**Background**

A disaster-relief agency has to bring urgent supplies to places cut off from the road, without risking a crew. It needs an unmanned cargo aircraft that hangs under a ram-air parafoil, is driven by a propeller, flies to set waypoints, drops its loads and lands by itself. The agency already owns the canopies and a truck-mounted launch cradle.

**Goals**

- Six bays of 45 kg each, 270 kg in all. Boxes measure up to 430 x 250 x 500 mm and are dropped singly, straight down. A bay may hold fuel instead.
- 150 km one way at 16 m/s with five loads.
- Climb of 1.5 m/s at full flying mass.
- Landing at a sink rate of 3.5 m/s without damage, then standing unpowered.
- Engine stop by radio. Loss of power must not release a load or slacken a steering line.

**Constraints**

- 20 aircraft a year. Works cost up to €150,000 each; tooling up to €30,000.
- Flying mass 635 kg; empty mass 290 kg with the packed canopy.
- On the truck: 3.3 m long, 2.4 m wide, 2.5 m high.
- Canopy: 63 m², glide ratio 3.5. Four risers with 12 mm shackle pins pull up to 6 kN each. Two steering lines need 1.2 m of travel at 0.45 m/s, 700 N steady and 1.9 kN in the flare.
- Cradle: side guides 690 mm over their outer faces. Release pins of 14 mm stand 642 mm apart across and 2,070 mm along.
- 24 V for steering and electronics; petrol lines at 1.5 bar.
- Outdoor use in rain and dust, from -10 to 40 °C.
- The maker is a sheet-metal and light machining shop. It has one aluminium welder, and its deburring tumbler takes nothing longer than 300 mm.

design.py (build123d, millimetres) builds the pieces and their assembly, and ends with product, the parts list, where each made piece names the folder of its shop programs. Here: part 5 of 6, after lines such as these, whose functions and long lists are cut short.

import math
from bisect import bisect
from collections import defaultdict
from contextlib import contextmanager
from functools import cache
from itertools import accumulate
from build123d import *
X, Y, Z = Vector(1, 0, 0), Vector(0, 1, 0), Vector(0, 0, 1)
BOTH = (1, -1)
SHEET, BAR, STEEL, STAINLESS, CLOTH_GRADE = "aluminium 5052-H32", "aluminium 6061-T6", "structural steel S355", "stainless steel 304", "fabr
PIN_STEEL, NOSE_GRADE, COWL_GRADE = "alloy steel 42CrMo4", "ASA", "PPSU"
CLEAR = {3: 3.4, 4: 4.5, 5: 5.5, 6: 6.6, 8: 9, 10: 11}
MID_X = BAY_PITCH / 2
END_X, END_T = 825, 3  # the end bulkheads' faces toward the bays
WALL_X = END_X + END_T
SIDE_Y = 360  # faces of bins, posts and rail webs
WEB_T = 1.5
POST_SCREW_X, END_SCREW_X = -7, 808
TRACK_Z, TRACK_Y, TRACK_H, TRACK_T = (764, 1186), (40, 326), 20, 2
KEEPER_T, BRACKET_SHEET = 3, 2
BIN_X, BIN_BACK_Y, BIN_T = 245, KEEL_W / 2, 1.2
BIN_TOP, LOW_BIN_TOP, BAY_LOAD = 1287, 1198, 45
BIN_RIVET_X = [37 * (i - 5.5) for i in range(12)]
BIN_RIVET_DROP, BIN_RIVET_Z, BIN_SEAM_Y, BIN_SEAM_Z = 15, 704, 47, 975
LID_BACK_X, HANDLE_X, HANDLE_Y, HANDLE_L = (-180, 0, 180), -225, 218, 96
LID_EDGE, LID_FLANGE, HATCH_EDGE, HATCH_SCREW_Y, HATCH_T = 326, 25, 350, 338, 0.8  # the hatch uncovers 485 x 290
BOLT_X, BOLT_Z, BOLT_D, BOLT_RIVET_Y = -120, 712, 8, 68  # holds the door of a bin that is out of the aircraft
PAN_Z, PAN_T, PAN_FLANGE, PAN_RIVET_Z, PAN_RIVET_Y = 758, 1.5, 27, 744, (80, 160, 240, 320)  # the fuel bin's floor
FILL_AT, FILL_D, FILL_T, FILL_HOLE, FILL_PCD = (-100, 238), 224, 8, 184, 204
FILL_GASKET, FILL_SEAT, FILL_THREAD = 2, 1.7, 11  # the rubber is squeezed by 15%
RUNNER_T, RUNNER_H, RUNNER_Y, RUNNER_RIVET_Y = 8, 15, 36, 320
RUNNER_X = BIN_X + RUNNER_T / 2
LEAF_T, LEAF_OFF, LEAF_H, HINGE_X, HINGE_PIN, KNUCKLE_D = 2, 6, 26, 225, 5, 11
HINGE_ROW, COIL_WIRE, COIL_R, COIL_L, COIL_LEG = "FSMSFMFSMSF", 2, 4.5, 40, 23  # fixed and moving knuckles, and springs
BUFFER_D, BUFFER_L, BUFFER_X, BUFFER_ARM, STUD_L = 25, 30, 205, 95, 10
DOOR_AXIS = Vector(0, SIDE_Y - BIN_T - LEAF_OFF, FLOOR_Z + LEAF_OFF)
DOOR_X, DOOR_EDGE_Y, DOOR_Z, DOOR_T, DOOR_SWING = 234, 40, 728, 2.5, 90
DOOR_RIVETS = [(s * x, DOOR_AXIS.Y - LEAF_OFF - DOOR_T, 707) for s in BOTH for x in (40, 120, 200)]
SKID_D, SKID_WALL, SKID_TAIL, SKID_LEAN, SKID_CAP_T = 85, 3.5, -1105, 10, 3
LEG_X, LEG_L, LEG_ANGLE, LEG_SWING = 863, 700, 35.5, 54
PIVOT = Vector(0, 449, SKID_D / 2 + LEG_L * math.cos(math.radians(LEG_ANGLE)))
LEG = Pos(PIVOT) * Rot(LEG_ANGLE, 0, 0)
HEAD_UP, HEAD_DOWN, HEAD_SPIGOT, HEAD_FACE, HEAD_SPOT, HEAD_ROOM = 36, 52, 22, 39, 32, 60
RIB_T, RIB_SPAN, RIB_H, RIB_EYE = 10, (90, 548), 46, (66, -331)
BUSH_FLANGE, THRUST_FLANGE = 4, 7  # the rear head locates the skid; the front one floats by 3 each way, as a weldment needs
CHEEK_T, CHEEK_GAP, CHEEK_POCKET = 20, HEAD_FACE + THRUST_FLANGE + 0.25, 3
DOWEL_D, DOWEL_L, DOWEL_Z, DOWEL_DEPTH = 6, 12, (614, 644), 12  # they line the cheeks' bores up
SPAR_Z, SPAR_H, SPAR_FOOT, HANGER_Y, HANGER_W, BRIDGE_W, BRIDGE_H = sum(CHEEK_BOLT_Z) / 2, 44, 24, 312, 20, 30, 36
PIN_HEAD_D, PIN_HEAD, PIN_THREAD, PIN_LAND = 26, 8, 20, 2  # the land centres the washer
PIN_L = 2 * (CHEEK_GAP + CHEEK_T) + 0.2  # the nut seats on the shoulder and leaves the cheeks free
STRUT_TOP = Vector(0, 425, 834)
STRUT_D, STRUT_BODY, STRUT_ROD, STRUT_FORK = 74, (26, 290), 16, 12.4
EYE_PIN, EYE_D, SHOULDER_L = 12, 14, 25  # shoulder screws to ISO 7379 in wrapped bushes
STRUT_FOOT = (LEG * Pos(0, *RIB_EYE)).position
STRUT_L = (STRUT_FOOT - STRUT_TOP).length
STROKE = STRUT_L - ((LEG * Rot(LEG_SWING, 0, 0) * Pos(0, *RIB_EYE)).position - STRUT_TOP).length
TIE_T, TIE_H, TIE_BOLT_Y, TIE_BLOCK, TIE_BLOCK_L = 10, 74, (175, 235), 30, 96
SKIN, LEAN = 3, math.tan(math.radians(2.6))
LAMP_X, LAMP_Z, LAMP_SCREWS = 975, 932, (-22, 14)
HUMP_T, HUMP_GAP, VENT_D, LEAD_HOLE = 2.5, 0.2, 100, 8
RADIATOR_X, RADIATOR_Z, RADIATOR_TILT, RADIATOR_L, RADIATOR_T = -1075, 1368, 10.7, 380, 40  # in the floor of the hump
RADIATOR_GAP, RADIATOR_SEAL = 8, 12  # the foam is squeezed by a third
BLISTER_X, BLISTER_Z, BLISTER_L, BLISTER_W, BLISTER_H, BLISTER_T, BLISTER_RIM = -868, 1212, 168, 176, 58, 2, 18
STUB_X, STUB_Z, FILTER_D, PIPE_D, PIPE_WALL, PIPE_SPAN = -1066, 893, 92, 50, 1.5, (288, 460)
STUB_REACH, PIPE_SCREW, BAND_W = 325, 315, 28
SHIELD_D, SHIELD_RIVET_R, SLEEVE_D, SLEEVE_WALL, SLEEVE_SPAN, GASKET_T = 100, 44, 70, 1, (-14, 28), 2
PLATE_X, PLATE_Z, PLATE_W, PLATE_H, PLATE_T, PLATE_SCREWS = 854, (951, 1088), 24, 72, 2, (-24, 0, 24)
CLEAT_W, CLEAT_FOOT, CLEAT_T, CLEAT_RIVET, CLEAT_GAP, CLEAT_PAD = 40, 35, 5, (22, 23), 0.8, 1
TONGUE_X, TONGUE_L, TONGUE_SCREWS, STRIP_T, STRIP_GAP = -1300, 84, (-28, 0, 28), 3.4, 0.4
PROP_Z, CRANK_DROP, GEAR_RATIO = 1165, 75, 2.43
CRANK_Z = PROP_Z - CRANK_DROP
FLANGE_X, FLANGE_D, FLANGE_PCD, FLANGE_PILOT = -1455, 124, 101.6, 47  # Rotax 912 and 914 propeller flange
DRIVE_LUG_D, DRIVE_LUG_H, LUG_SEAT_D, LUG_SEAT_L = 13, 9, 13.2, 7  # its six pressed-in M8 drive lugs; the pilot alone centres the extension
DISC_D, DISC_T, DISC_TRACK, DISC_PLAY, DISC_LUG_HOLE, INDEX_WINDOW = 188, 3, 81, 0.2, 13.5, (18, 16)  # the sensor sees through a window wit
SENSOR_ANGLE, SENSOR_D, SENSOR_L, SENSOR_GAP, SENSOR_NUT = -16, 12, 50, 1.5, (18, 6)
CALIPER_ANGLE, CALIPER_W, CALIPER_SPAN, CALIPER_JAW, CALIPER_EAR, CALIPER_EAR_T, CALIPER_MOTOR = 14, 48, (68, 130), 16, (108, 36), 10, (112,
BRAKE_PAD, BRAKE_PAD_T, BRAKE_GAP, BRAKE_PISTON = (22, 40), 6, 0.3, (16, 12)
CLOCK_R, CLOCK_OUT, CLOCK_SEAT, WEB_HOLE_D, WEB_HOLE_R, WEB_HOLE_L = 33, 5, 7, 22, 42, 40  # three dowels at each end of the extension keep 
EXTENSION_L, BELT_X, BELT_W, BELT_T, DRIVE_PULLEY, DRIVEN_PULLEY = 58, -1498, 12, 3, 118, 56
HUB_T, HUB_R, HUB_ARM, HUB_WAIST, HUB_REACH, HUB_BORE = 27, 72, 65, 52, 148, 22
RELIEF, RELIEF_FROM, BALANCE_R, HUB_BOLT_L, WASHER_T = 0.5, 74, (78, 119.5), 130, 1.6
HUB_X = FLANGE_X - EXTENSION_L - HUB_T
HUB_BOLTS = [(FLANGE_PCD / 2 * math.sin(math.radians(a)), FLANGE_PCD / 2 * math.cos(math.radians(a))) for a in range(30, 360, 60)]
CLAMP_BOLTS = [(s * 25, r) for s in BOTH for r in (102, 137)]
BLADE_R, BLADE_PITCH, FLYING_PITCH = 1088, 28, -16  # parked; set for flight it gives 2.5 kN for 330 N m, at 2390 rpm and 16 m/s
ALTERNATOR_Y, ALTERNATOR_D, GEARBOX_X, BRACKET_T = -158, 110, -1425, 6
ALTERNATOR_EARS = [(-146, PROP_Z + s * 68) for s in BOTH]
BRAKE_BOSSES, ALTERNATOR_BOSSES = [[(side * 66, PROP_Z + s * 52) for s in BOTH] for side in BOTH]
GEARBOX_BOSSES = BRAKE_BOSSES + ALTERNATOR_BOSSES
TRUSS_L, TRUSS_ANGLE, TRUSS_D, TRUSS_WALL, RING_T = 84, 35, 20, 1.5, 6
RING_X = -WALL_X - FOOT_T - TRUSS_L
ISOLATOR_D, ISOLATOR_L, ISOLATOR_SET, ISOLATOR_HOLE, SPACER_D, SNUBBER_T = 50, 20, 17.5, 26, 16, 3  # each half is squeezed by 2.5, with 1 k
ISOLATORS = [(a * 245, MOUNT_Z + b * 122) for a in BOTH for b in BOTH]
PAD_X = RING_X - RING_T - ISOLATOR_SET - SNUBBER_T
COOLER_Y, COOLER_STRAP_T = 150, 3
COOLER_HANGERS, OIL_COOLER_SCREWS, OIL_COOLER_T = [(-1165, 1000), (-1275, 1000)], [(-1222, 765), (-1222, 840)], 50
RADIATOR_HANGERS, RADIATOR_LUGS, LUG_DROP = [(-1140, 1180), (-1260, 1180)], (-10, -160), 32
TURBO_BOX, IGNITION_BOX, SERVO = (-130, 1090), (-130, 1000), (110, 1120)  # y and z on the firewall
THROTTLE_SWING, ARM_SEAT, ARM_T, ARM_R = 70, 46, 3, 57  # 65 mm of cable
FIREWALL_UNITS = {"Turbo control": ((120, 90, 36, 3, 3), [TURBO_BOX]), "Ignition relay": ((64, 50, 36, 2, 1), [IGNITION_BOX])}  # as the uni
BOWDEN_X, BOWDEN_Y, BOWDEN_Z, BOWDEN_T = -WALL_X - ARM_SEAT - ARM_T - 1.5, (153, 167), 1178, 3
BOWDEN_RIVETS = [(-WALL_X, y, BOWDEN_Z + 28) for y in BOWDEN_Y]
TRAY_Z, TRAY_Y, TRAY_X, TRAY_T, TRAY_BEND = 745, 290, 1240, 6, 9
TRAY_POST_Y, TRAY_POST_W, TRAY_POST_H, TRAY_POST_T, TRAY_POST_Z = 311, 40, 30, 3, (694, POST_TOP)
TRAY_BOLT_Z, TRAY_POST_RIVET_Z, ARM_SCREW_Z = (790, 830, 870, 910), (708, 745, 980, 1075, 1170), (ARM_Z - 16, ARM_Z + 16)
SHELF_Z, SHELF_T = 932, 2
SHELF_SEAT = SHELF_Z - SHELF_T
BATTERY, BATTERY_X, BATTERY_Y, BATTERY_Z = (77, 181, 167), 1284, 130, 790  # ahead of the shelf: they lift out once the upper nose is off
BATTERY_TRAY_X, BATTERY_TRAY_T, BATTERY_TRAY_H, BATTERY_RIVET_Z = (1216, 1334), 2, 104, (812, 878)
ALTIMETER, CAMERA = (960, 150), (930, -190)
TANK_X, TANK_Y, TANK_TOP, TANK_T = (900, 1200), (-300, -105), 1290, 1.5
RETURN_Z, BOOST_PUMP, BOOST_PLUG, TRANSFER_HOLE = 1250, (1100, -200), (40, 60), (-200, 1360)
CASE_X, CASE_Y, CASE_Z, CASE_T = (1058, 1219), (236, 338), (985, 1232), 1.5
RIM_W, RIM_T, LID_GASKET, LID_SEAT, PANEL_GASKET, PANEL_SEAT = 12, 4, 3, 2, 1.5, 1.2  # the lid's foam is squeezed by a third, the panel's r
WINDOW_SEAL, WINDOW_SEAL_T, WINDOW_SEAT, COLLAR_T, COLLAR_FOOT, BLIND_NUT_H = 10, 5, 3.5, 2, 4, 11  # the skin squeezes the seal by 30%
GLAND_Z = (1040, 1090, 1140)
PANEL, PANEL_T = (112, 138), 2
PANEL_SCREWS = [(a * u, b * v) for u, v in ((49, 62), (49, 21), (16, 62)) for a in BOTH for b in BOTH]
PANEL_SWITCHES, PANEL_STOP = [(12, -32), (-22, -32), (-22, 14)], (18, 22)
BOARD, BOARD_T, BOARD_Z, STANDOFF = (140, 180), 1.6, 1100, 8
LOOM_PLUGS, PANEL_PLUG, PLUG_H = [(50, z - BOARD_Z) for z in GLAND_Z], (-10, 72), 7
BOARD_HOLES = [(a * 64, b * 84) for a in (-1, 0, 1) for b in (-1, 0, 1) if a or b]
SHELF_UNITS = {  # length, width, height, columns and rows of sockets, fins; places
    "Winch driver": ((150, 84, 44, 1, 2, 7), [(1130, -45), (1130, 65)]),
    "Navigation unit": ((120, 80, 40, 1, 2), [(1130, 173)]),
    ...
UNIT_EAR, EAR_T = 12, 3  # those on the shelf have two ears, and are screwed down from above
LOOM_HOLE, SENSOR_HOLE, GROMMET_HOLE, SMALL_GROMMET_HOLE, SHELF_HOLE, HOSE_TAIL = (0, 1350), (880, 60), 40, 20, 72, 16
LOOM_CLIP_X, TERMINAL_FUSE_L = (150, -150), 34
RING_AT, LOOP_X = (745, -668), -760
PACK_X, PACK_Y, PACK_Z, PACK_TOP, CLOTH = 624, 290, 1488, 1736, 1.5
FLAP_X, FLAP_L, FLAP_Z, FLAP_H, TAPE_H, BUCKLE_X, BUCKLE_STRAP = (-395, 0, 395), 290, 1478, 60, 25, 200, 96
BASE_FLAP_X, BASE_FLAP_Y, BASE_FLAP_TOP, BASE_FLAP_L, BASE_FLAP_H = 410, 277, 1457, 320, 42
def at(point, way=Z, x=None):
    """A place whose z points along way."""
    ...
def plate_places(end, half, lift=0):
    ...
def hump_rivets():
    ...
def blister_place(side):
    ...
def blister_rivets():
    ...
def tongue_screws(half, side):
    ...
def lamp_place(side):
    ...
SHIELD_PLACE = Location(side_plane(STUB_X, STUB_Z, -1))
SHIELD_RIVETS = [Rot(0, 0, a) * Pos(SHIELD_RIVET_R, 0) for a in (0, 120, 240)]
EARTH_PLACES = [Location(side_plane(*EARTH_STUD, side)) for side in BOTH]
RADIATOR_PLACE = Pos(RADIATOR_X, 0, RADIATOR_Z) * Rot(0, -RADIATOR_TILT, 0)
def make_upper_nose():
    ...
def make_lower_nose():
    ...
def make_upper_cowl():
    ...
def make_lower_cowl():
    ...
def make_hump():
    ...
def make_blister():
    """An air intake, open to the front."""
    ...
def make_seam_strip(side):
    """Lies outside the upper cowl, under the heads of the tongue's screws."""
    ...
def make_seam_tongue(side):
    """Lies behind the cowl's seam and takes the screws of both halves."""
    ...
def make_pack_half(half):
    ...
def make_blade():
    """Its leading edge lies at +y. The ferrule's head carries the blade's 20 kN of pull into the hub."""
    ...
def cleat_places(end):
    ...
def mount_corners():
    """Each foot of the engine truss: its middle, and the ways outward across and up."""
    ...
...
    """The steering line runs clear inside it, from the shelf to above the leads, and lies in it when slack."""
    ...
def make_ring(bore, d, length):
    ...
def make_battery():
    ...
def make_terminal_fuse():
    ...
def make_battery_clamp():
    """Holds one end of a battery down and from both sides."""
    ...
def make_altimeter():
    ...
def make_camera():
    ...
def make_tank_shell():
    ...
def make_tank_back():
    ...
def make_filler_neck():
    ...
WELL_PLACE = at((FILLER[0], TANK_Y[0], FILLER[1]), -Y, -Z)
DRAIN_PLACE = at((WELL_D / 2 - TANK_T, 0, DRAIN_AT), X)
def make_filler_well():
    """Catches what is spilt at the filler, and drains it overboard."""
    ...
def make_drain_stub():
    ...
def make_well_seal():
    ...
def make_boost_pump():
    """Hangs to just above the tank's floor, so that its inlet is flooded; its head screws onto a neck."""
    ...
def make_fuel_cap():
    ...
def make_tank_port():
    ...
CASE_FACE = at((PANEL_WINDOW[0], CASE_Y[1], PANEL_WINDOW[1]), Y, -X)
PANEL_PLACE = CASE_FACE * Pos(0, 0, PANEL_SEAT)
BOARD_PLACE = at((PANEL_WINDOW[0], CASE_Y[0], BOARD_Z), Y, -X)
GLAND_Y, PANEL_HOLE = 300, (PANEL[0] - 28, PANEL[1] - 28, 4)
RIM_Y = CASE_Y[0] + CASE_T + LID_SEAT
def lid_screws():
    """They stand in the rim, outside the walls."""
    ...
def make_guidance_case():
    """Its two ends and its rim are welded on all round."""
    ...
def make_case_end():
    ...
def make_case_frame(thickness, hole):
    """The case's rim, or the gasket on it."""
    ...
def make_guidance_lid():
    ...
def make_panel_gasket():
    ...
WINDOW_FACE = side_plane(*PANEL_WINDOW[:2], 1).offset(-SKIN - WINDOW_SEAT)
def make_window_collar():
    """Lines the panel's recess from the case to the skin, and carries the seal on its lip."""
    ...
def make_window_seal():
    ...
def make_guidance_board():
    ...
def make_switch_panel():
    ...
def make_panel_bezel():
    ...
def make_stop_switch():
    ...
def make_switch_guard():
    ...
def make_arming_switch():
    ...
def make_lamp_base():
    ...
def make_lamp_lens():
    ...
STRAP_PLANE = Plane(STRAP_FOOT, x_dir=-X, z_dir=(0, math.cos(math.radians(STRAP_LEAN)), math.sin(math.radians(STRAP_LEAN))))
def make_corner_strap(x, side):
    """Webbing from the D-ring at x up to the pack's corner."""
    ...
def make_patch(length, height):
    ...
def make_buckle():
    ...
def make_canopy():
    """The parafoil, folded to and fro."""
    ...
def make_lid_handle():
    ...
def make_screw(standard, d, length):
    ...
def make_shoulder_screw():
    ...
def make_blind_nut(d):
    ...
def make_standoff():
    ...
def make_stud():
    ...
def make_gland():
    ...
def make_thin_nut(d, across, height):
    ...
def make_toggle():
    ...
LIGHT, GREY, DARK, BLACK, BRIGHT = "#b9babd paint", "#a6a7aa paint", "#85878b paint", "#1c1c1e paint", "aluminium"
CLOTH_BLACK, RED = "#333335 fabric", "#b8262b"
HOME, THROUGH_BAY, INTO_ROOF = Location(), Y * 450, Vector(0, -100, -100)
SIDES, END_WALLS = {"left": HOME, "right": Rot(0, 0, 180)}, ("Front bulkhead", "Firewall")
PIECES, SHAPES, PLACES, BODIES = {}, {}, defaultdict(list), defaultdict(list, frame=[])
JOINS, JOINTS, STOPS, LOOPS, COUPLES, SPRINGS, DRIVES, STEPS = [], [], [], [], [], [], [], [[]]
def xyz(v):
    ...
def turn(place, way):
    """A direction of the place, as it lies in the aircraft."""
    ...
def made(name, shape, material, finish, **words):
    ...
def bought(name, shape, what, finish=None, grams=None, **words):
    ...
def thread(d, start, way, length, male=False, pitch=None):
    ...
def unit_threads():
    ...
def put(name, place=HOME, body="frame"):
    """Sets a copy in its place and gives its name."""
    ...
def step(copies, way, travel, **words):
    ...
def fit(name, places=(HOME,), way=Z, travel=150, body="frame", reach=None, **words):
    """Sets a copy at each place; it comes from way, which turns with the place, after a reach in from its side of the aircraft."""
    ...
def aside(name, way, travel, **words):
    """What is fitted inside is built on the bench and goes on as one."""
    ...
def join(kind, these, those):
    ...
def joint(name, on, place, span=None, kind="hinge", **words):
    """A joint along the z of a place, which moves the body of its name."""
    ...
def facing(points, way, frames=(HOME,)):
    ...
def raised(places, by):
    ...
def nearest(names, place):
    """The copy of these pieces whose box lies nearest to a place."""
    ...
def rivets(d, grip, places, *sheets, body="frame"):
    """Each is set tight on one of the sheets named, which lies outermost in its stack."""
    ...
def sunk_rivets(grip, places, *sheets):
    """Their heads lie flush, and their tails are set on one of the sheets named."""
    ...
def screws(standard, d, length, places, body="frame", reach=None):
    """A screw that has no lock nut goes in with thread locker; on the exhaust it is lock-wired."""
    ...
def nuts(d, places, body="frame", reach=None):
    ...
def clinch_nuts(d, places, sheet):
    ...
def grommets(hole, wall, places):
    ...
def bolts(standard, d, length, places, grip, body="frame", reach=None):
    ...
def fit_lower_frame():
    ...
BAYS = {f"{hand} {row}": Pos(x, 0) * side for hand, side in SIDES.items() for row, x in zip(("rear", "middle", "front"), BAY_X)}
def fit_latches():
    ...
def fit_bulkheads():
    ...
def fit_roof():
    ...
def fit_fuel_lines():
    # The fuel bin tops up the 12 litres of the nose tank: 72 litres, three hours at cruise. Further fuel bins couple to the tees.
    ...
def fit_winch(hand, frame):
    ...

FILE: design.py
def fit_guidance_case():
    with aside("guidance case", Z, 350):
        case = fit(made("Guidance case", make_guidance_case(), SHEET, BLACK))
        nut = bought("Blind nut M4", make_blind_nut(4), "blind self-clinching nut, M4, closed at its end", "stainless steel", 3, threads=[thread(4, (0, 0, -0.9), Z, 8)])
        join("press", fit(nut, [CASE_FACE * Pos(*p, -CASE_T) * Rot(180, 0, 0) for p in PANEL_SCREWS], Z, 10), case)
        ends = fit(made("Case end", make_case_end(), SHEET, BLACK), [Pos(0, 0, z) for z in (CASE_Z[0], CASE_Z[1] - CASE_T)], -Y, 110)
        join("weld", case, ends)
        join("weld", fit(made("Case rim", make_case_frame(RIM_T, 4), BAR, BLACK), [Pos(0, RIM_Y)], -Y, 30), case + ends)
        glands = facing([(CASE_X[0], GLAND_Y, z) for z in GLAND_Z], -X)
        fit(bought("Cable gland", make_gland(), "GLAND M16", "black plastic"), glands, Z, 20)
        fit("Gland nut", [gland * Pos(0, 0, -CASE_T) * Rot(180, 0, 0) for gland in glands], Z, 20)
        fit(made("Panel gasket", make_panel_gasket(), "rubber EPDM", "black rubber"), [CASE_FACE], Z, 20)
        with aside("switch panel", Y, 60):
            fit(made("Switch panel", make_switch_panel(), SHEET, BLACK), [PANEL_PLACE])
            toggles = [PANEL_PLACE * Pos(*p, PANEL_T) for p in PANEL_SWITCHES]
            fit(bought("Toggle switch", make_toggle(), "sealed toggle switch 28 V 5 A", "chrome", 10, threads=[thread(6, (0, 0, -PANEL_T), Z, 7, True, 0.75)]), toggles, -Z, 30)
            fit(bought("Switch nut", make_thin_nut(6, 10, 3), "ISO4035 M6x0.75"), toggles, Z, 30)
            stop = [PANEL_PLACE * Pos(*PANEL_STOP, PANEL_T)]
            fit(bought("Stop switch", make_stop_switch(), "sealed engine stop switch, open when set, 28 V 15 A", "black plastic", 40, threads=[thread(12, (0, 0, 0), Z, 6, True, 0.75)]), stop, -Z, 30)
            fit(bought("Switch guard", make_switch_guard(), "switch guard with M12 bush", f"{RED} plastic", 12, threads=[thread(12, (0, 0, 0), Z, 4, False, 0.75)]), stop, Z, 30)
        fit(made("Panel bezel", make_panel_bezel(), "brass C260", "brass"), raised([PANEL_PLACE], PANEL_T), Z, 40)
        screws("ISO7380", 4, 12, [PANEL_PLACE * Pos(*p, 2 * PANEL_T) for p in PANEL_SCREWS])
        collar = fit(made("Window collar", make_window_collar(), "PA12", "black plastic"), way=Y, travel=40)
        join("glue", collar, case + fit(bought("Window seal", make_window_seal(), f"self-adhesive closed-cell foam tape {WINDOW_SEAL} x {WINDOW_SEAL_T}", "black rubber", 5, material="foam"), [Location(WINDOW_FACE)], Z, 20))
        fit(made("Lid gasket", make_case_frame(LID_GASKET, CLEAR[4]), "foam", "black rubber"), [Pos(0, RIM_Y - LID_GASKET)], -Y, 20)
        with aside("guidance lid", -Y, 80):
            lid = fit(made("Guidance lid", make_guidance_lid(), SHEET, BLACK))
            posts = [BOARD_PLACE * Pos(*p) for p in BOARD_HOLES]
            standoff = bought("Standoff", make_standoff(), f"blind self-clinching standoff, M3, {STANDOFF} long", "stainless steel", 0.6, threads=[thread(3, (0, 0, STANDOFF), -Z, 6)])
            join("press", fit(standoff, posts, -Z, 20), lid)
            fit(made("Guidance board", make_guidance_board(), "FR4", "green"), raised([BOARD_PLACE], STANDOFF), Z, 40)
            screws("ISO4762", 3, 6, raised(posts, STANDOFF + BOARD_T))
        screws("ISO7380", 4, 8, facing(lid_screws(), -Y))
    screws("ISO7380", 4, 8, raised(facing(case_screws(), Z), CASE_T))


UNITS = {
    "Winch driver": ("servo drive 24 V 30 A, 60 A peak, with brake output", 650),
    "Navigation unit": ("satellite navigation unit with gyros, barometer and antenna, 5 V 2 W", 300),
    "Contactor": ("sealed two-pole master contactor 150 A, coil 24 V, with fused coil and charging terminals", 650),
    "Fuse block": ("sealed fuse, relay and junction block 150 A, eighteen ways", 560),
    "Converter": ("charging converter 12 V to 24 V 250 W", 450),
    "Radio modem": ("radio modem with antenna 24 V 10 W", 250),
    "Turbo control": ("turbo control unit with the engine's relay and fuse box, 12 V 10 W", 450),
    "Ignition relay": ("sealed two-pole relay, normally closed, coil 24 V 2 W", 120),
}


def fit_nose():
    left, right, backing = *[on_tray_posts(ARM_SCREW_Z, [s]) for s in BOTH], END_T + TRAY_POST_T
    fit(bought("Arming switch", make_arming_switch(), "latching mushroom switch in a box, 28 V 10 A", f"{RED} plastic", 150, threads=[thread(4, p, X, 10) for p in left]), way=X)
    screws("ISO7380", 4, 12, raised(facing(left + right, -X), backing), reach=THROUGH_BAY)
    nuts(4, facing(right, X))
    fit(made("Tie block", make_tie_block(), BAR, BRIGHT), [side * Pos(WALL_X + TIE_BLOCK / 2, s * sum(TIE_BOLT_Y) / 2, STRUT_TOP.Z) for side in SIDES.values() for s in BOTH], X)
    with aside("nose tray", X, 450):
        fit(made("Nose tray", make_nose_tray(), SHEET, BRIGHT))
        grommets(SMALL_GROMMET_HOLE, TRAY_T, [Pos(*SENSOR_HOLE, TRAY_Z)])
        fit(bought("Radar altimeter", make_altimeter(), "radar altimeter 24 V 6 W", "white plastic", 450, threads=unit_threads()), [at((*ALTIMETER, TRAY_Z), -Z, X)])
        fit(bought("Camera", make_camera(), "day and night camera 24 V 4 W", "black plastic", 220, threads=unit_threads()), [at((*CAMERA, TRAY_Z), -Z, X)])
        screws("ISO7380", 4, 12, facing(sensor_screws(), Z))
        for hand, frame in WINCHES.items():
            fit_winch(hand, frame)
        with aside("battery tray", X, 150):
            tray = fit(made("Battery tray", make_battery_tray(), SHEET, BRIGHT))
            clinch_nuts(6, raised(facing(battery_bolts(), -Z), BATTERY_TRAY_T), tray)
        rivets(4, TRAY_T + BATTERY_TRAY_T, [at(p, Y * math.copysign(1, p[1])) for p in battery_tray_rivets()], "Nose tray")
    screws("ISO4762", 6, 20, raised(facing(on_tray_posts(TRAY_BOLT_Z), X), TRAY_T))
    fit("Lock nut M6", raised(facing(on_tray_posts(TRAY_BOLT_Z), -X), backing), Z, 45, reach=THROUGH_BAY)
    for end in BOTH:
        feet = [Pos(end * LEG_X, s * HANGER_Y) for s in BOTH]
        fit(made("Tie hanger", make_tie_hanger(), BAR, BLACK), feet, Z, 42, reach=X * (end * 450))
        screws("ISO4762", 10, 50, facing([(0, 0, HANGER_FOOT - BRIDGE_H)], -Z, feet))
    for hand, place in zip(SIDES, SHELF_LEDGES):
        with aside(f"{hand} shelf ledge", Z, 100):
            clinch_nuts(4, raised(facing(LEDGE_NUTS, -Z, [place]), SHELF_T), fit(made("Shelf ledge", make_shelf_ledge(), BAR, BRIGHT), [place]))
    rivets(4, TRAY_T + SHELF_T, raised(facing(LEDGE_RIVETS, Y, SHELF_LEDGES), SHELF_T), "Shelf ledge")
    with aside("nose shelf", Z, 10, path=[(0, 0, 10), (450, 0, 0)]):
        shelf = fit(made("Nose shelf", make_nose_shelf(), SHEET, BRIGHT))
        for d, points in ((4, unit_screws() + case_screws() + guide_screws()), (6, tank_screws())):
            clinch_nuts(d, raised(facing(points, -Z), SHELF_T), shelf)
        grommets(SHELF_HOLE, SHELF_T, [Pos(*SHELF_LOOM, SHELF_SEAT)])
        fit_guidance_case()
        with aside("fuel tank", Z, 400):
            shell = fit(made("Tank shell", make_tank_shell(), SHEET, BRIGHT))
            back = fit(made("Tank back", make_tank_back(), SHEET, BRIGHT), way=Y, travel=220)
            mouths = [WELL_PLACE, Pos(*BOOST_PUMP, TANK_TOP)]
            necks = fit(bought("Filler neck", make_filler_neck(), "weld-on filler neck M68x2", "aluminium", 107, material=BAR, threads=[thread(68, (0, 0, 26), Z, 18, True, 2)]), mouths)
            port = fit(bought("Tank port", make_tank_port(), "weld-on flare fitting 9/16-18", "aluminium", 9, material=BAR), facing([(TANK_X[0], sum(TANK_Y) / 2, RETURN_Z)], -X))
            well = fit(made("Filler well", make_filler_well(), BAR, BRIGHT), mouths[:1])
            join("weld", shell, back + necks[:1] + port + well)
            join("weld", back, necks[1:])
            join("weld", well, fit(made("Drain stub", make_drain_stub(), BAR, BRIGHT), [WELL_PLACE * DRAIN_PLACE], Z, 20))
            join("glue", well, fit(bought("Well seal", make_well_seal(), "push-on NBR edge seal with bulb", "black rubber", 45, material="rubber NBR"), way=-Y, travel=40))
            mouth = [thread(68, (0, 0, 28), Z, 16, False, 2)]
            fit(bought("Fuel cap", make_fuel_cap(), "sealed fuel cap M68x2", f"{RED} plastic", 110, threads=mouth), mouths[:1], Z, 60)
            fit(bought("Boost pump", make_boost_pump(), "in-tank fuel pump 12 V 30 W on an M68x2 head, with anti-siphon valve, float switch and roll-over vent", "black plastic", 480, threads=mouth), mouths[1:], Z, 400)
        screws("ISO7380", 6, 10, raised(facing(tank_screws(), Z), TANK_T))
        for name, (size, spots) in SHELF_UNITS.items():
            fit(bought(name, make_unit(size, True), UNITS[name][0], "dark grey paint", UNITS[name][1]), [Pos(*p, SHELF_Z) for p in spots], Z, 350)
        screws("ISO7380", 4, 8, raised(facing(unit_screws(), Z), EAR_T))
        for k, hand in enumerate(WINCHES):
            fit(made(f"{hand.title()} line guide", make_line_guide(k), "PA12", "grey plastic"), [Pos(line_crossing(k))], Z, 400)
        screws("ISO7380", 4, 8, raised(facing(guide_screws(), Z), EAR_T))
    screws("ISO7380", 4, 8, raised(facing(on_ledges(LEDGE_NUTS), Z), SHELF_T))
    cells = [Pos(BATTERY_X, s * BATTERY_Y, BATTERY_Z) for s in BOTH]
    fit(bought("Drive battery", make_battery(), "lithium iron phosphate battery 24 V 15 Ah 150 A with its own protection", "black plastic", 3600), cells[:1], Z, 220)
    fit(bought("Starter battery", make_battery(), "sealed lead battery 12 V 18 Ah", "grey plastic", 5600), cells[1:], Z, 220)
    fit(made("Battery clamp", make_battery_clamp(), SHEET, BRIGHT), [cell * end for cell in cells for end in SIDES.values()], Z, 220)
    screws("ISO7380", 6, 10, raised(facing(battery_bolts(), Z), WEB_T))
    for battery, fuse in zip(("Drive battery-1", "Starter battery-1"), fit(bought("Terminal fuse", make_terminal_fuse(), "covered battery terminal clamp with fuse 150 A", "red plastic", 45), cells, Z, 30)):
        join("clamp", [fuse], [battery])


def fit_firewall():
    fit(bought("Oil tank", make_oil_tank(), "aluminium dry-sump oil tank 4.5 l with feet and drain plug", "aluminium", 1400, threads=[thread(6, (-WALL_X, y, z), -X, 16) for _, y, z in oil_tank_screws()]), way=-X, travel=220)
    screws("ISO7380", 6, 16, facing(oil_tank_screws(), X), reach=THROUGH_BAY)
    for name, (size, spots) in FIREWALL_UNITS.items():
        fit(bought(name, make_unit(size), UNITS[name][0], "dark grey paint", UNITS[name][1], threads=unit_threads()), [at((-WALL_X, *p), -X, Y) for p in spots])
    fit(made("Cable stop", make_cable_stop(), SHEET, BRIGHT), way=-X)
    rivets(4, BOWDEN_T + END_T, raised(facing(BOWDEN_RIVETS, -X), BOWDEN_T), "Cable stop")
    seats = [Pos(BOWDEN_X, y, BOWDEN_Z) for y in BOWDEN_Y]
    fit(bought("Thin nut M6", make_thin_nut(6, 10, 3), "ISO4035 M6"), raised(seats, BOWDEN_T), Z, 30)
    fit(bought("Cable adjuster", make_adjuster(), "Bowden cable adjuster M6", "brass", 5, threads=[thread(6, (0, 0, -8), Z, 22, True)]), seats, Z, 30)
    fit("Thin nut M6", raised(seats, -3), -Z, 12)
    what, place = "sealed servo 24 V 12 W with position sensor", at((-WALL_X, *SERVO), -X, Z)
    idle = place * Rot(0, 0, -THROTTLE_SWING / 2)
    drive = step([put(bought("Throttle servo", make_throttle_servo(), what, "black plastic", 260, threads=unit_threads()), place), put(bought("Servo shaft", make_output_shaft(20, ARM_SEAT, ARM_SEAT + ARM_T - 0.2), what, "stainless steel", 30, threads=[thread(5, (0, 0, ARM_SEAT + ARM_T - 0.2), -Z, 13)]), idle, "throttle")], -X, 100)
    screws("ISO7380", 4, 10, facing(firewall_screws(), X), reach=THROUGH_BAY)
    fit(made("Throttle arm", make_throttle_arm(), STAINLESS, "stainless steel"), raised([idle], ARM_SEAT), Z, 30, "throttle")
    fit("Large washer M5", raised([place], ARM_SEAT + ARM_T), Z, 20, "throttle")
    screws("ISO7380", 5, 12, raised([place], ARM_SEAT + ARM_T + 1.2), "throttle")
    joint("throttle", "frame", place, [0, THROTTLE_SWING])
    DRIVES.append({"joint": "throttle", "by": drive, "rated": 3, "peak": 6, "speed": 90})


OUTLET = at((STUB_X, 0, STUB_Z), -Y, Z)


def strap_screws(spots):
    screws("ISO7380", 6, 16, [at((x, s * (COOLER_Y + COOLER_STRAP_T), z), Y * s) for x, z in spots for s in BOTH])


def fit_brake():
    """Two pads at 3 kN hold 190 N m; the engine's compression turns the propeller with 110."""
    with aside("brake bracket", Y, 150):
        fit(made("Brake bracket", make_brake_bracket(), BAR, BLACK))
        fit(bought("Index sensor", make_index_sensor(), "flush inductive proximity switch M12x1, 24 V 0.2 W, 4 mm range on steel", "chrome", 25, threads=[thread(SENSOR_D, (0, 0, 0), Z, SENSOR_L, True, 1)]), [SENSOR_PLACE], Z, 60)
        face = SENSOR_PLACE * Pos(0, 0, GEARBOX_X - FLANGE_X - SENSOR_GAP)
        fit(bought("Sensor nut", make_thin_nut(SENSOR_D, *SENSOR_NUT), "ISO4035 M12x1"), [face, face * Pos(0, 0, -BRACKET_T) * Rot(180, 0, 0)], Z, 40)
    screws("ISO4762", 8, 20, facing([(BRACKET_FACE, *p) for p in BRAKE_BOSSES], -X))
    fit(made("Brake disc", make_brake_disc(), "stainless steel 420", "blackened steel"), [FLANGE_PLACE], Z, 60, "propeller")
    what = f"floating parking brake caliper with gear motor actuator 12 V 30 W, driver and self-locking screw, 3 kN on a {DISC_T} mm disc"
    brake = step([put(bought("Brake caliper", make_brake_caliper(), what, "black paint", 600), CALIPER_PLACE), put(bought("Brake pad", make_brake_pad(), what, "blackened steel", 45), CALIPER_PLACE, "brake")], turn(CALIPER_PLACE, Y), 100)
    bolts("ISO4762", 8, 30, raised(facing(CALIPER_EARS, -X, [CALIPER_PLACE]), CALIPER_EAR_T), CALIPER_EAR_T + BRACKET_T)
    return brake

def fit_engine():
    what = "Rotax 914 UL petrol motor, 85 kW, with its 2.43:1 gearbox, drive lugs and starter, and its turbocharger and muffler in heat blankets"
    taps = [*[thread(10, (PAD_X, *p), -X, 21) for p in ISOLATORS], *[thread(8, (GEARBOX_X, *p), X, 18) for p in GEARBOX_BOSSES], *[thread(6, (x, s * COOLER_Y, z), Y * -s, 16) for x, z in COOLER_HANGERS + RADIATOR_HANGERS for s in BOTH], thread(5, (STUB_X, -PIPE_SCREW, STUB_Z + PIPE_D / 2 - 1.6), -Z, 12)]
    with aside("engine", -X, 3, path=[(-3, 0, 0), (0, 0, 15), (-700, 0, 0)]):
        engine, crank, shaft = step([
            put(bought("Engine", make_engine(), what, "aluminium", 68000, threads=taps)),
            put(bought("Crankshaft", make_crankshaft(), what, "steel", 7000), Pos(0, 0, CRANK_Z), "crankshaft"),
            put(bought("Propeller shaft", make_propeller_shaft(), what, "steel", 3000, threads=[thread(8, (FLANGE_X - DRIVE_LUG_H, *p), X, DRIVE_LUG_H + 18) for p in HUB_BOLTS]), Pos(0, 0, PROP_Z), "propeller")], Z, 600)
        pads, stack = facing([(PAD_X, *p) for p in ISOLATORS], X), 2 * ISOLATOR_SET + RING_T
        fit(bought("Snubbing washer", make_ring(10.5, ISOLATOR_D, SNUBBER_T), f"snubbing washer 10.5 x {ISOLATOR_D} x {SNUBBER_T}", "zinc steel", 44), pads, Z, 60)
        fit(bought("Isolator spacer", make_ring(10.2, SPACER_D, stack), f"steel spacer tube 10.2 x {SPACER_D} x {stack:g}", "zinc steel", 38), raised(pads, SNUBBER_T), Z, 60)
        fit(bought("Isolator", make_isolator(), f"half of a rubber sandwich engine mount {ISOLATOR_D} x {ISOLATOR_L}, NBR of 60 Shore", "black rubber", 42, material="rubber NBR"), facing([(RING_X - RING_T, *p) for p in ISOLATORS], -X), -Z, 60)
        with aside("engine truss", X, 60):
            frame = fit(made("Mount ring", make_mount_ring(), STEEL, BLACK))
            cups = [at((x, *p), X * s) for x, s in ((RING_X, 1), (RING_X - RING_T, -1)) for p in ISOLATORS]
            join("weld", frame, fit(made("Isolator cup", make_isolator_cup(), STEEL, BLACK), cups, Z, 20))
            struts = [step([put(made("Mount tube", make_mount_tube(), STEEL, BLACK), place)], X, 110)[0] for place in mount_tubes()]
            feet = [step([put(made("Mount foot", make_mount_foot(), STEEL, BLACK), Pos(middle) * Rot(90 * (u.Y != v.Z), 0, 0))], X, 30)[0] for middle, u, v in mount_corners()]
            join("weld", frame, struts)
            for k, foot in enumerate(feet):
                join("weld", [foot], struts[2 * k:2 * k + 2])
        seats, inward = facing([(RING_X, *p) for p in ISOLATORS], X), Vector(150, -150, 0)
        fit("Isolator", seats, Z, ISOLATOR_L + 6, reach=inward)
        fit("Snubbing washer", raised(seats, ISOLATOR_SET), Z, 8, reach=inward)
        screws("ISO4017", 10, 65, raised(seats, ISOLATOR_SET + SNUBBER_T))
        fit(bought("Band clamp", make_band_clamp(), f"stainless lap-joint exhaust band clamp {PIPE_D}", "stainless steel", 85), [OUTLET], Z, 160)  # left slack until the tailpipe is in
        straps = [Pos(0, COOLER_Y), Pos(0, -COOLER_Y - COOLER_STRAP_T)]
        fit(made("Cooler strap", make_cooler_strap(), SHEET, BLACK), straps, -Z, 300)
        fit(made("Radiator strap", make_radiator_strap(), SHEET, BLACK), straps, Z, 220)
        strap_screws(COOLER_HANGERS + RADIATOR_HANGERS)
        fit(bought("Oil cooler", make_oil_cooler(), f"aluminium oil cooler {2 * COOLER_Y} wide", "black paint", 1000, threads=[thread(6, (x, s * COOLER_Y, z), Y * -s, 16) for x, z in OIL_COOLER_SCREWS for s in BOTH]), way=-Z, travel=200)
        radiator = fit(bought("Radiator", make_radiator(), f"aluminium radiator {RADIATOR_L} x {2 * COOLER_Y} x {RADIATOR_T}", "black paint", 2600, threads=[thread(6, (u, s * COOLER_Y, -LUG_DROP), Y * -s, 16) for u in RADIATOR_LUGS for s in BOTH]), [RADIATOR_PLACE], Z, 80)
        strap_screws(OIL_COOLER_SCREWS + RADIATOR_SCREWS)
        join("glue", radiator, fit(bought("Radiator seal", make_radiator_seal(), f"self-adhesive foam seal strip {RADIATOR_SEAL} x {RADIATOR_T - 16}", "black rubber", 45, material="foam"), way=turn(RADIATOR_PLACE, Z), travel=70))
        fit(made("Alternator bracket", make_alternator_bracket(), BAR, BLACK), way=-Y)
        screws("ISO4762", 8, 20, facing([(BRACKET_FACE, *p) for p in ALTERNATOR_BOSSES], -X))
        what, spindle = "alternator 14 V 40 A with fan and pulley", at((-1350, ALTERNATOR_Y, PROP_Z), -X)
        *_, pulley = step([put(bought("Alternator", make_alternator(), what, "black paint", 2560, threads=[thread(8, (GEARBOX_X, *p), X, 16) for p in ALTERNATOR_EARS])), put(bought("Alternator rotor", make_alternator_rotor(), what, "blackened steel", 440), spindle, "alternator"), put(bought("Alternator pulley", make_alternator_pulley(), what, "aluminium", 100), spindle, "alternator")], -Y, 200)
        screws("ISO4762", 8, 20, facing([(BRACKET_FACE, *p) for p in ALTERNATOR_EARS], -X))
        brake = fit_brake()
    screws("ISO4762", 8, 16, raised(facing(mount_bolts(), X), POST_GRIP), reach=THROUGH_BAY)
    joint("propeller", "frame", at((FLANGE_X, 0, PROP_Z), -X))
    joint("crankshaft", "frame", at((-1200, 0, CRANK_Z), -X))
    joint("alternator", "frame", spindle)
    COUPLES.append({"follows": "crankshaft", "drive": "propeller", "ratio": -GEAR_RATIO, "between": [crank, shaft], "unit": True})
    DRIVES.append({"joint": "propeller", "by": [engine, crank], "rated": 310, "peak": 350, "speed": 2390 * 6, "brake": True})
    joint("brake", "frame", CALIPER_PLACE * at((FLANGE_X, DISC_TRACK, 0), -X), [0, BRAKE_GAP], "slide")
    DRIVES.append({"joint": "brake", "by": brake, "rated": 3000, "peak": 3600, "speed": 2, "brake": True})  # its screw locks itself
    STOPS.extend([{"joint": "brake", "at": 0, "between": brake}, {"joint": "brake", "at": BRAKE_GAP, "between": [brake[1], "Brake disc-1"]}])
    return engine, pulley


def eye_bushes(middles, lug, body="frame"):
    bush = bought("Eye bush", make_ring(EYE_PIN + 0.02, EYE_D, RIB_T), f"PTFE-lined wrapped steel bush {EYE_PIN} x {EYE_D} x {RIB_T}", "steel", 3)
    join("press", fit(bush, raised(middles, -RIB_T / 2), Z, 20, body), lug)


def fit_fairings(engine):
    """The upper halves lift off for service, and the oil drains through the cowl. The lower halves come off only for repair, with the tie drawn out."""
    sides = SIDES.values()
    for end in BOTH:
        for k, seat in enumerate(cleat_places(end), 1 + 4 * (end < 0)):
            join("glue", [f"Shell cleat-{k}"], fit(made("Cleat pad", make_edge_plate(CLEAT_PAD), "rubber EPDM", "black rubber"), [seat * Pos(PLATE_X - WALL_X, 0)], Z, 20))
    with aside("lower nose", X, 620):
        fit(made("Lower nose", make_lower_nose(), NOSE_GRADE, LIGHT))
        for s, colour in zip(BOTH, ("red", "green")):
            what, place = f"navigation lamp 12 V 3 W, {colour}", lamp_place(s)
            base = bought(f"Lamp base {colour}", make_lamp_base(), what, "chrome", 60, threads=[thread(4, (u, 0, 0), Z, 10) for u in LAMP_SCREWS])
            step([put(base, place), put(bought(f"Lamp lens {colour}", make_lamp_lens(), what, {"red": "#8c1418 plastic", "green": "#1d3a34 plastic"}[colour], 20), place)], turn(place, Z), 40)
            screws("ISO7380", 4, 10, [place * Pos(u, 0, -SKIN) * Rot(180, 0, 0) for u in LAMP_SCREWS])
    with aside("lower cowl", -X, 720):
        fit(made("Lower cowl", make_lower_cowl(), COWL_GRADE, LIGHT, inside=BLACK))
        for s, hand in zip(BOTH, ("Left", "Right")):
            fit(made(f"{hand} seam tongue", make_seam_tongue(s), "PA12", "grey plastic"), way=Y * -s, travel=60)
            screws("TAPPING", 4.2, 13, tongue_screws(-1, s))
        fit(bought("Shield gasket", make_heat_shield(GASKET_T), f"ceramic fibre flange gasket {SLEEVE_D} x {SHIELD_D} x {GASKET_T}", "grey fabric", 4, material="felt"), [SHIELD_PLACE], Z, 20)
        with aside("heat shield", turn(SHIELD_PLACE, Z), 40):
            seat = raised([SHIELD_PLACE], GASKET_T)
            join("weld", fit(made("Heat shield", make_heat_shield(PIPE_WALL), STAINLESS, BLACK), seat), fit(made("Heat sleeve", make_heat_sleeve(), STAINLESS, BLACK), seat, Z, 40))
        rivets(4, PIPE_WALL + GASKET_T + SKIN + 0.5, raised([SHIELD_PLACE * p for p in SHIELD_RIVETS], GASKET_T + PIPE_WALL), "Heat shield")
    for row, side in zip(("front", "rear"), sides):
        with aside(f"{row} tie", turn(side, Y), 900):
            place = side * Pos(LEG_X, 0)
            eye_bushes([place * at((0, s * STRUT_TOP.Y, STRUT_TOP.Z), X) for s in BOTH], fit(made("Strut tie", make_strut_tie(), BAR, BLACK), [place]))
    screws("ISO4017", 10, 45, facing(tie_bolts(1), -X, sides), reach=THROUGH_BAY)
    join("clamp", [engine], fit(bought("Air filter", make_air_filter(), "cone air filter 50 with band clamp", "black plastic", 250), [at((STUB_X, 0, STUB_Z), Y)]))
    join("clamp", ["Band clamp-1"], [*fit(made("Tailpipe", make_tailpipe(), STAINLESS, BLACK), [OUTLET], Z, 160), engine])
    screws("ISO4762", 5, 10, facing([(STUB_X, -PIPE_SCREW, STUB_Z + PIPE_D / 2)], Z))  # lock-wired to the clamp
    with aside("upper nose", Z, 560):
        fit(made("Upper nose", make_upper_nose(), NOSE_GRADE, LIGHT))
        bolts("ISO4017", 8, 20, [place * Pos(0, 0, -SKIN) * Rot(180, 0, 0) for place in EARTH_PLACES], SKIN)  # earthing points for refuelling
    with aside("upper cowl", Z, 450):
        fit(made("Upper cowl", make_upper_cowl(), COWL_GRADE, LIGHT))
        fit(made("Cowl hump", make_hump(), COWL_GRADE, LIGHT), way=Z, travel=200)
        rivets(4, SKIN + HUMP_T + 0.5, raised(hump_rivets(), HUMP_T + 0.25), "Cowl hump")
        fit(made("Blister", make_blister(), COWL_GRADE, LIGHT), [blister_place(s) for s in BOTH], Z, 60)
        rivets(4, SKIN + BLISTER_T + 0.1, raised(blister_rivets(), BLISTER_T), "Blister")
    for s, hand in zip(BOTH, ("Left", "Right")):
        fit(made(f"{hand} seam strip", make_seam_strip(s), "PA12", "grey plastic"), way=Y * s, travel=30)
    screws("TAPPING", 4.2, 13, raised([p for s in BOTH for p in tongue_screws(1, s)], STRIP_T))
    for end in BOTH:
        for half in BOTH:
            fit(made("Edge plate", make_edge_plate(PLATE_T), SHEET, GREY), plate_places(end, half, 0.1), Z, 30)
        screws("ISO7380", 5, 12, [seat * Pos(PLATE_X - WALL_X, v, CLEAT_GAP + SKIN + PLATE_T + 0.13) for seat in cleat_places(end) for v in PLATE_SCREWS])


PITCHES = [f"blade {k} pitch" for k in (1, 2, 3)]


def fit_propeller(pulley):
    with aside("extension", -X, 80):
        extension = fit(made("Propeller extension", make_extension(), BAR, BLACK), [FLANGE_PLACE], body="propeller")
        dowels = raised(disc_side(CLOCK_DOWELS), DISC_T - DISC_PLAY - DOWEL_L) + raised(hub_side(CLOCK_DOWELS), CLOCK_OUT - DOWEL_L)
        join("press", fit("Dowel", [FLANGE_PLACE * place for place in dowels], Z, 20, "propeller"), extension)
    belt = put(bought("Belt", make_belt(), "endless flat belt 600 x 12 x 3", "black rubber", 40, material="rubber EPDM"), Pos(BELT_X, 0, PROP_Z))
    STEPS[-1].append({"put": [belt], "in_place": "wound"})  # laid over both pulleys before the hub goes on
    COUPLES.append({"follows": "alternator", "drive": "propeller", "between": [pulley, *extension], "belt": belt})
    front, rear = [at((HUB_X, 0, PROP_Z), X * -s, Y * -s) for s in BOTH]
    what = f"ground-adjustable carbon propeller blade {BLADE_R}, left-hand pusher, moulded into its ferrule"  # the three come to 0.5 kg m2; the gearbox allows 0.6
    with aside("propeller", -X, 80):
        paint = "#77787b paint"
        seat = fit(made("Front hub half", make_front_hub_half(), BAR, paint), [front], body="propeller")
        for k, name in enumerate(PITCHES):
            root = Pos(HUB_X, 0, PROP_Z) * Rot(120 * k, 0, 0) * Rot(0, 0, BLADE_PITCH)
            blade = step([put(bought("Blade", make_blade(), what, "#3a3b3d paint", 750), root, name)], -X, 80)
            joint(name, "propeller", root, holds_by=[*seat, *blade])  # set on the ground, with the bolts slack
        fit(made("Hub half", make_hub_half(), BAR, paint), [rear], -Z, 80, "propeller")
        bolts("ISO7380", 6, 65, [front * Pos(*p, -HUB_T) * Rot(180, 0, 0) for p in thirds(CLAMP_BOLTS)], 2 * HUB_T, "propeller")
        screws("ISO7380", 5, 6, [rear * Pos(*p, -HUB_T) * Rot(180, 0, 0) for p in BALANCE_SCREWS], "propeller")  # they take the balancing washers
    seats = [rear * Pos(*p, -HUB_T) * Rot(180, 0, 0) for p in HUB_BOLTS]
    fit(bought("Washer M8", make_ring(8.4, 16, WASHER_T), "ISO7089 M8", "stainless steel"), seats, Z, 20, "propeller")
    bolt = bought(f"Bolt M8x{HUB_BOLT_L}", make_screw("ISO4017", 8, HUB_BOLT_L), f"propeller bolt M8x{HUB_BOLT_L} 10.9 with plain shank, head drilled for lock wire", "zinc steel", 56, threads=[thread(8, (0, 0, -HUB_BOLT_L), Z, 28, True)])
    fit(bolt, raised(seats, WASHER_T), Z, HUB_BOLT_L + 3, "propeller")


def fit_gear(hand, side, s):
    name, legs = f"{hand} gear", [Pos(end * LEG_X, 0) * side * LEG for end in BOTH]
    foot = (side * LEG * Pos(0, 0, -LEG_L)).position
    runner = Pos(foot) * Rot(s * SKID_LEAN, 0, 0)
    with aside(name, turn(legs[0], -Z), 150):
        skid = fit(made("Skid", make_skid(), BAR, GREY), [runner], body=name)
        tips = [at((SKID_TAIL, 0, 0), -X), at(skid_path() @ 1, skid_path() % 1)]
        join("weld", skid, fit(made("Skid cap", make_skid_cap(), SHEET, GREY), [runner * tip for tip in tips], Z, 30, name))
        for leg, bush, flange_t in zip(legs, ("Hinge bush", "Thrust bush"), (BUSH_FLANGE, THRUST_FLANGE)):
            socket, post, head = [fit(made(part, shape, BAR, GREY), [leg], Z, 150, name) for part, shape in (("Foot socket", make_foot_socket()), ("Leg tube", make_leg_tube()), ("Leg head", make_leg_head()))]
            rib = fit(made("Leg rib", make_leg_rib(), BAR, GREY), [leg], Y, 60, name)
            join("weld", skid + post, socket)
            join("weld", post, head + rib)
            eye_bushes([leg * at((0, *RIB_EYE), X)], rib, name)
            join("press", head, fit(made(bush, make_hinge_bush(flange_t), "phosphor bronze", "bronze"), [leg * at((e * HEAD_FACE, 0, 0), X * e) for e in BOTH], Z, 40, name))
    what = f"gas-oil landing strut {STRUT_L:.0f} x {STROKE:.0f} with inner stops, 8 kN preload, 12 kN"
    for end, leg, row in zip(BOTH, legs, ("front", "rear")):
        pin = leg * at((s * end * (CHEEK_GAP + CHEEK_T), 0, 0), X * (s * end))
        fit(made("Hinge pin", make_hinge_pin(), PIN_STEEL, "zinc steel", threads=[thread(12, (0, 0, -PIN_L - PIN_THREAD), Z, PIN_THREAD - PIN_LAND - 3, True)]), [pin], Z, 170)
        behind = pin * Pos(0, 0, -PIN_L) * Rot(180, 0, 0)
        fit(bought("Washer M12", make_ring(13, 24, 2.5), "ISO7089 M12", "stainless steel"), [behind], Z, 30)
        nuts(12, raised([behind], 2.5))
        strut, stroke = f"{hand} {row} strut", f"{hand} {row} stroke"
        place = Pos(end * LEG_X, 0) * side * at(STRUT_TOP, STRUT_TOP - STRUT_FOOT, X)
        pair = step([put(bought("Strut body", make_strut_body(), what, "#242426 paint", 1500), place, strut), put(bought("Strut rod", make_strut_rod(), what, "chrome", 600), place, stroke)], turn(place, Y), 100)
        top, eye = [place * at((s * end * STRUT_FORK, 0, z), X * (s * end)) for z in (0, -STRUT_L)]
        pivot = bought("Shoulder screw", make_shoulder_screw(), f"shoulder screw {EYE_PIN} x {SHOULDER_L}, M10, 12.9", "zinc steel", 47, threads=[thread(10, (0, 0, -SHOULDER_L), -Z, 16, True)])
        for seat, body in ((top, strut), (eye, stroke)):
            fit(pivot, [seat], Z, SHOULDER_L + 20, body)
            nuts(10, [seat * Pos(0, 0, -SHOULDER_L) * Rot(180, 0, 0)], body)
        joint(strut, "frame", place * at((0, 0, 0), X))
        joint(stroke, strut, place, [0, round(STROKE, 2)], "slide", holds_by=pair)
        LOOPS.append({"between": [stroke, name], "at": xyz((place * Pos(0, 0, -STRUT_L)).position), "axis": xyz(X)})
        STOPS.extend({"joint": name, "at": angle, "between": pair} for angle in (0, LEG_SWING) if end > 0)
    joint(name, "frame", side * at(PIVOT, X), [0, LEG_SWING], holds_by=pair)  # the struts' preload holds it out; the propeller is braked with one blade upright before it lands


def fit_bin(bay, frame):
    # A cargo bin takes a load of 480 x 275. It is packed on the bench through its hatch, with the spring bolt shot, and slid in;
    # then the latch closes, which lifts the door off the bolt, and the bolt is drawn back from below. The low bin holds the fuel.
    # The load pushes the door open onto its buffers. The hinge's springs (2.6 N m, against 2.1 of the door's weight) shut it again
    # behind the load, and the latch closes, so that no door hangs in the gear's stroke. The dampers in the knuckles are left out
    low = bay == "right middle"
    top, kind, door = LOW_BIN_TOP if low else BIN_TOP, "Low bin" if low else "Bin", f"{bay} door"
    with aside(f"{bay} bin", turn(frame, Y), 400):
        shell, back = made(f"{kind} shell", make_bin_shell(top), SHEET, LIGHT), f"{kind} back"
        fit(shell, [frame])
        with aside(door, -Z, 80):
            hatch = fit(made("Bay door", make_bay_door(), SHEET, GREY), [frame], body=door)
            bolt = put(bought("Spring bolt", make_spring_bolt(), f"spring bolt {BOLT_D} with hold-back", "zinc steel", 60), frame, door)
            step([bolt], turn(frame, Y), 8, path=[xyz(turn(frame, Y) * 8), (0, 0, -50)])
            rivets(4, DOOR_T + 2, facing(bolt_rivets(), Z, [frame]), "Bay door", body=door)
            join("press", fit(bought("Buffer stud", make_stud(), f"STUD M6x{STUD_L}"), facing(buffer_seats(), -Z, [frame]), -Z, 20, door), hatch)
            buffer = bought("Door buffer", make_door_buffer(), f"rubber buffer {BUFFER_D} x {BUFFER_L} with M6 socket, 60 Shore", "black rubber", 24, material="rubber NR", threads=[thread(6, (0, 0, 0), Z, STUD_L)])
            buffers = fit(buffer, raised(facing(buffer_seats(), -Z, [frame]), DOOR_T), Z, 20, door)
            what, pin = f"damped self-closing piano hinge {2 * HINGE_X} x {2 * LEAF_H} x {LEAF_T} with stop, 2.6 N m shut and 4.5 open", frame * Pos(DOOR_AXIS)
            leaf, stop = put(bought("Moving leaf", make_hinge_leaf(False), what, "aluminium", 76), frame, door), put(bought("Hinge stop", make_hinge_stop(), what, "black rubber", 5, material="rubber EPDM"), pin)
            hinge = [put(bought("Fixed leaf", make_hinge_leaf(True), what, "aluminium", 155), frame), leaf, stop]
            for x in hinge_stations("S"):
                hinge.append(put(bought("Hinge spring", make_hinge_spring(), what, "zinc steel", 14, material="spring steel"), pin * Pos(x, 0)))
                fixed, moving = [xyz((pin * Pos(X * x + coil_leg(s, COIL_LEG))).position) for s in BOTH]
                SPRINGS.append({"copy": hinge[-1], "from": ["frame", fixed], "to": [door, moving]})
            step(hinge, turn(frame, Y), 30)
            rivets(4, DOOR_T + LEAF_T, facing(DOOR_RIVETS, -Y, [frame]), "Bay door", body=door)
        rivets(4, BIN_T + LEAF_T, facing([(x, SIDE_Y, BIN_RIVET_Z) for x in BIN_RIVET_X], Y, [frame]), shell)
        if low:
            fit(made("Floor pan", make_floor_pan(), SHEET, BRIGHT), [frame], -Y, 340)
        else:
            step([put(made("Bin ramp", make_bin_ramp(), SHEET, BRIGHT), frame * RAMP)], turn(frame, -Y), 340)
        roof = frame * Pos(0, 0, top)
        downward, forward = [facing(points, way, [roof]) for points, way in zip(hatch_screws(), (Z, -Y))]
        with aside(f"{bay} back", turn(frame, -Y), 60):
            wall = fit(made(back, make_bin_back(top), SHEET, LIGHT), [frame])
            if not low:
                clinch_nuts(4, [place * Rot(180, 0, 0) for place in raised(forward, -BIN_T)], wall)
        rivets(4, BIN_T + (PAN_T if low else BIN_T), [frame * at(p, X * p.X) for p in (pan_rivets() if low else ramp_rivets())], shell)
        if low:
            rivets(4, BIN_T + PAN_T, facing(pan_back_rivets(), -Y, [frame]), back)
        for s in BOTH:
            fit(made("Runner", make_runner(), BAR, BRIGHT), [frame * Pos(s * RUNNER_X, 0, z) for z in TRACK_Z], X * s, 30)
        for y, heights, sheets, runner in ((BIN_SEAM_Y, TRACK_Z, 2, RUNNER_T), (RUNNER_RIVET_Y, TRACK_Z, 1, RUNNER_T), (BIN_SEAM_Y, [BIN_SEAM_Z], 2, 0)):
            sunk_rivets(sheets * BIN_T + runner, [frame * place for place in flush_rivets(y, heights, sheets)], "Runner" if runner else shell)
        if low:
            fit(bought("Fuel bladder", make_bladder(), "NBR petrol bladder 60 l with a ring of blind nuts", "black rubber", 2400, threads=[thread(5, p + Z * (top - BIN_T), -Z, FILL_THREAD) for p in FILL_SCREWS]), [frame], Z, 460)
        with aside(f"{bay} lid", Z, 60):
            lid = fit(made(f"{kind} lid", make_bin_lid(low), SHEET, LIGHT), [roof])
            if low:
                fit(bought("Lid handle", make_lid_handle(), f"bow handle {HANDLE_L}", "stainless steel", 60, threads=[thread(4, (s * HANDLE_L / 2, 0, 0), Z, 11) for s in BOTH]), [roof * Pos(HANDLE_X, HANDLE_Y) * Rot(0, 0, 90)])
                screws("ISO7380", 4, 10, facing(handle_screws(), -Z, [roof]))
            else:
                clinch_nuts(4, [place * Rot(180, 0, 0) for place in raised(downward, -BIN_T)], lid)
        rivets(4, 2 * BIN_T, facing([(x, SIDE_Y, top - BIN_RIVET_DROP) for x in BIN_RIVET_X], Y, [frame]), shell)
        if low:
            rivets(4, 2 * BIN_T, forward, back)
            fit(made("Fill gasket", make_fill_gasket(), "rubber NBR", "black rubber"), [roof], Z, 20)
            fit(bought("Fill plate", make_fill_plate(), "fuel cell fill plate with flush cap, roll-over vent and transfer pump 12 V 30 W", "aluminium", 950), raised([roof], FILL_SEAT), Z, 450)
            screws("ISO7380", 5, 20, raised(facing(FILL_SCREWS, Z, [roof]), FILL_SEAT + FILL_T))
        else:
            fit(made("Bin hatch", make_bin_hatch(), SHEET, LIGHT), [roof], Z, 40)
            screws("ISO7380", 4, 6, raised(downward + forward, HATCH_T))
    joint(door, "frame", frame * at(DOOR_AXIS, X), [0, DOOR_SWING], after={f"{bay} latch": 90}, holds_by=[*hatch, *[copy for copy in BODIES[f"{bay} latch"] if "finger" in copy]])
    STOPS.extend([{"joint": door, "at": 0, "between": [leaf, stop]}, {"joint": door, "at": DOOR_SWING, "between": [buffers[0], nearest(["Rail liner"], pin)]}])


def fit_keepers():
    middle = [side * at((s * MID_X, SIDE_Y, z), Y, -X) for side in SIDES.values() for s in BOTH for z in TRACK_Z]
    ends = [side * at((s * END_SCREW_X, SIDE_Y, z), Y, X * -s) for side in SIDES.values() for s in BOTH for z in TRACK_Z]
    fit(made("Keeper", make_keeper(), SHEET, GREY), middle, Z, 30)
    fit(made("End keeper", make_end_keeper(), SHEET, GREY), ends, Z, 30)
    screws("ISO7380", 4, 10, [place * Pos(x, 0, KEEPER_T) for places, row in ((middle, (-KEEPER_X, -POST_SCREW_X, KEEPER_X)), (ends, (0, END_KEEPER_X))) for place in places for x in row])

def fit_pack(rings):
    # The canopy is stowed for transport, unrigged. For flight the buckles are opened, its risers are shackled to the four lugs
    # and its steering lines to the winch lines
    with aside("roof pack", Z, 400):
        base = fit(made("Pack base", make_pack_half(-1), CLOTH_GRADE, CLOTH_BLACK))
        fit(bought("Canopy", make_canopy(), "ram-air parafoil 63 m2 with lines and risers, packed", "grey fabric", 20000, material="fabric"), way=Z, travel=200)
        cover = fit(made("Pack cover", make_pack_half(1), CLOTH_GRADE, CLOTH_BLACK), way=Z, travel=300)
        join("sew", base, cover)  # along one edge, as a hinge; the four buckled straps close the bag
        for side in SIDES.values():
            flank = side * at((0, PACK_Y, 0), Y, -X)
            for x in FLAP_X:
                flap = fit(made("Pack flap", make_patch(FLAP_L, FLAP_H), CLOTH_GRADE, CLOTH_BLACK), [flank * Pos(x, FLAP_Z + FLAP_H / 2)], Z, 30)
                join("sew", flap, cover + fit(made("Flap tape", make_patch(FLAP_L, TAPE_H), CLOTH_GRADE, f"{RED} fabric"), [flank * Pos(x, FLAP_Z + FLAP_H - TAPE_H / 2, CLOTH)], Z, 30))
            for s in BOTH:
                what, place = "25 mm webbing strap with side-release buckle", flank * Pos(s * BUCKLE_X, PACK_Z + 12)
                strap = put(bought("Buckle strap", make_patch(TAPE_H, BUCKLE_STRAP), what, "black fabric", 4, material=CLOTH_GRADE), place)
                step([strap, put(bought("Buckle", make_buckle(), what, "black plastic", 14), place * Pos(0, 0, CLOTH))], turn(place, Z), 30)
                join("sew", [strap], cover + base)
                join("sew", base, fit(made("Base flap", make_patch(BASE_FLAP_L, BASE_FLAP_H), CLOTH_GRADE, CLOTH_BLACK), [flank * Pos(s * BASE_FLAP_X, BASE_FLAP_TOP - BASE_FLAP_H / 2, BASE_FLAP_Y - PACK_Y)], Z, 30))
    corners = [(side, s, x) for side, s in zip(SIDES.values(), BOTH) for x in RING_AT]
    for (side, s, x), anchor in zip(corners, rings):
        name = f"{'Front' if x > 0 else 'Rear'} {'left' if s > 0 else 'right'} strap"
        strap = fit(made(name, make_corner_strap(x, s), CLOTH_GRADE, "black fabric"), [Pos(x, 0) * side * Location(STRAP_PLANE)], Z, 60)
        join("sew", strap, base)
        join("tie", strap, [anchor])  # looped through the ring and hooked


def fit_aircraft():
    fit_lower_frame()
    fit_latches()
    fit_bulkheads()
    fit_roof()
    rings = fit_fuel_lines()
    fit_nose()
    fit_firewall()
    engine, pulley = fit_engine()
    fit_fairings(engine)
    fit_propeller(pulley)
    for (hand, side), s in zip(SIDES.items(), BOTH):
        fit_gear(hand, side, s)
    for bay, frame in BAYS.items():
        fit_bin(bay, frame)
    fit_keepers()
    fit_pack(rings)


# Cables, lines and hoses

WIRE, LIVE, HOSE = "black rubber", "red rubber", "grey rubber"


def cable(d, finish, *corners, radius=0, first="frame"):
    """A run of straights, rounded at its corners."""
    spots, through = [Vector(p) for p in corners], []
    ways = [(b - a).normalized() for a, b in zip(spots, spots[1:])]
    for spot, a, b in zip(spots[1:], ways, ways[1:]):
        run = (radius or 3.2 * d) * math.tan(math.radians(a.get_angle(b)) / 2)
        through += [(spot - a * run, a), (spot + b * run, b)]
    through = [(spots[0], ways[0]), *through, (spots[-1], ways[-1])]
    return {"d": d, "finish": finish, "through": [["frame" if k else first, xyz(p), xyz(way)] for k, (p, way) in enumerate(through)]}


def plugs(name, copy=0):
    """The floors of a unit's sockets."""
    return [(PLACES[name][copy] * place * Pos(0, 0, 4)).position for place in sockets(*(SHELF_UNITS | FIREWALL_UNITS)[name][0])]


def rising(plug, z):
    return [plug, Vector(plug.X, plug.Y, z)]


def hop(a, b, z):
    return [*rising(a, z), *reversed(rising(b, z))]


def lane(u, v, z):
    """A place in the shelf's loom hole, at height z."""
    return SHELF_LOOM[0] + u, SHELF_LOOM[1] + v, z


def descent(plug, z, u, v, low=900):
    return [*rising(plug, z), lane(u, v, z), lane(u, v, low)]


def terminal(side, s):
    """The top of the plus (1) or minus (-1) terminal of the drive (1) or starter (-1) battery."""
    return Vector(BATTERY_X + 9 - BATTERY[0] / 2 - (TERMINAL_FUSE_L - 10) * (s > 0), side * BATTERY_Y + s * (BATTERY[1] / 2 - 22), BATTERY_Z + BATTERY[2] - (5 if s > 0 else 6))


def gland_run(k):
    """From a plug on the guidance board out through its gland."""
    plug = (BOARD_PLACE * Pos(*LOOM_PLUGS[k], STANDOFF + BOARD_T + PLUG_H)).position
    return [plug, (plug.X, GLAND_Y, plug.Z), (CASE_X[0] - 60, GLAND_Y, plug.Z)]


def from_fill_plate(u, h):
    """From the rim of the fuel bin's plate, up through the deck and along the roof box."""
    x, y, z = u - FILL_AT[0], math.sqrt((FILL_D / 2) ** 2 - u * u) - FILL_AT[1], TRANSFER_HOLE[1] + h
    return [*[(x, v, LOW_BIN_TOP + FILL_SEAT + 6.5) for v in (y, -80)], (x, -80, z), (x + 120, TRANSFER_HOLE[0], z)]
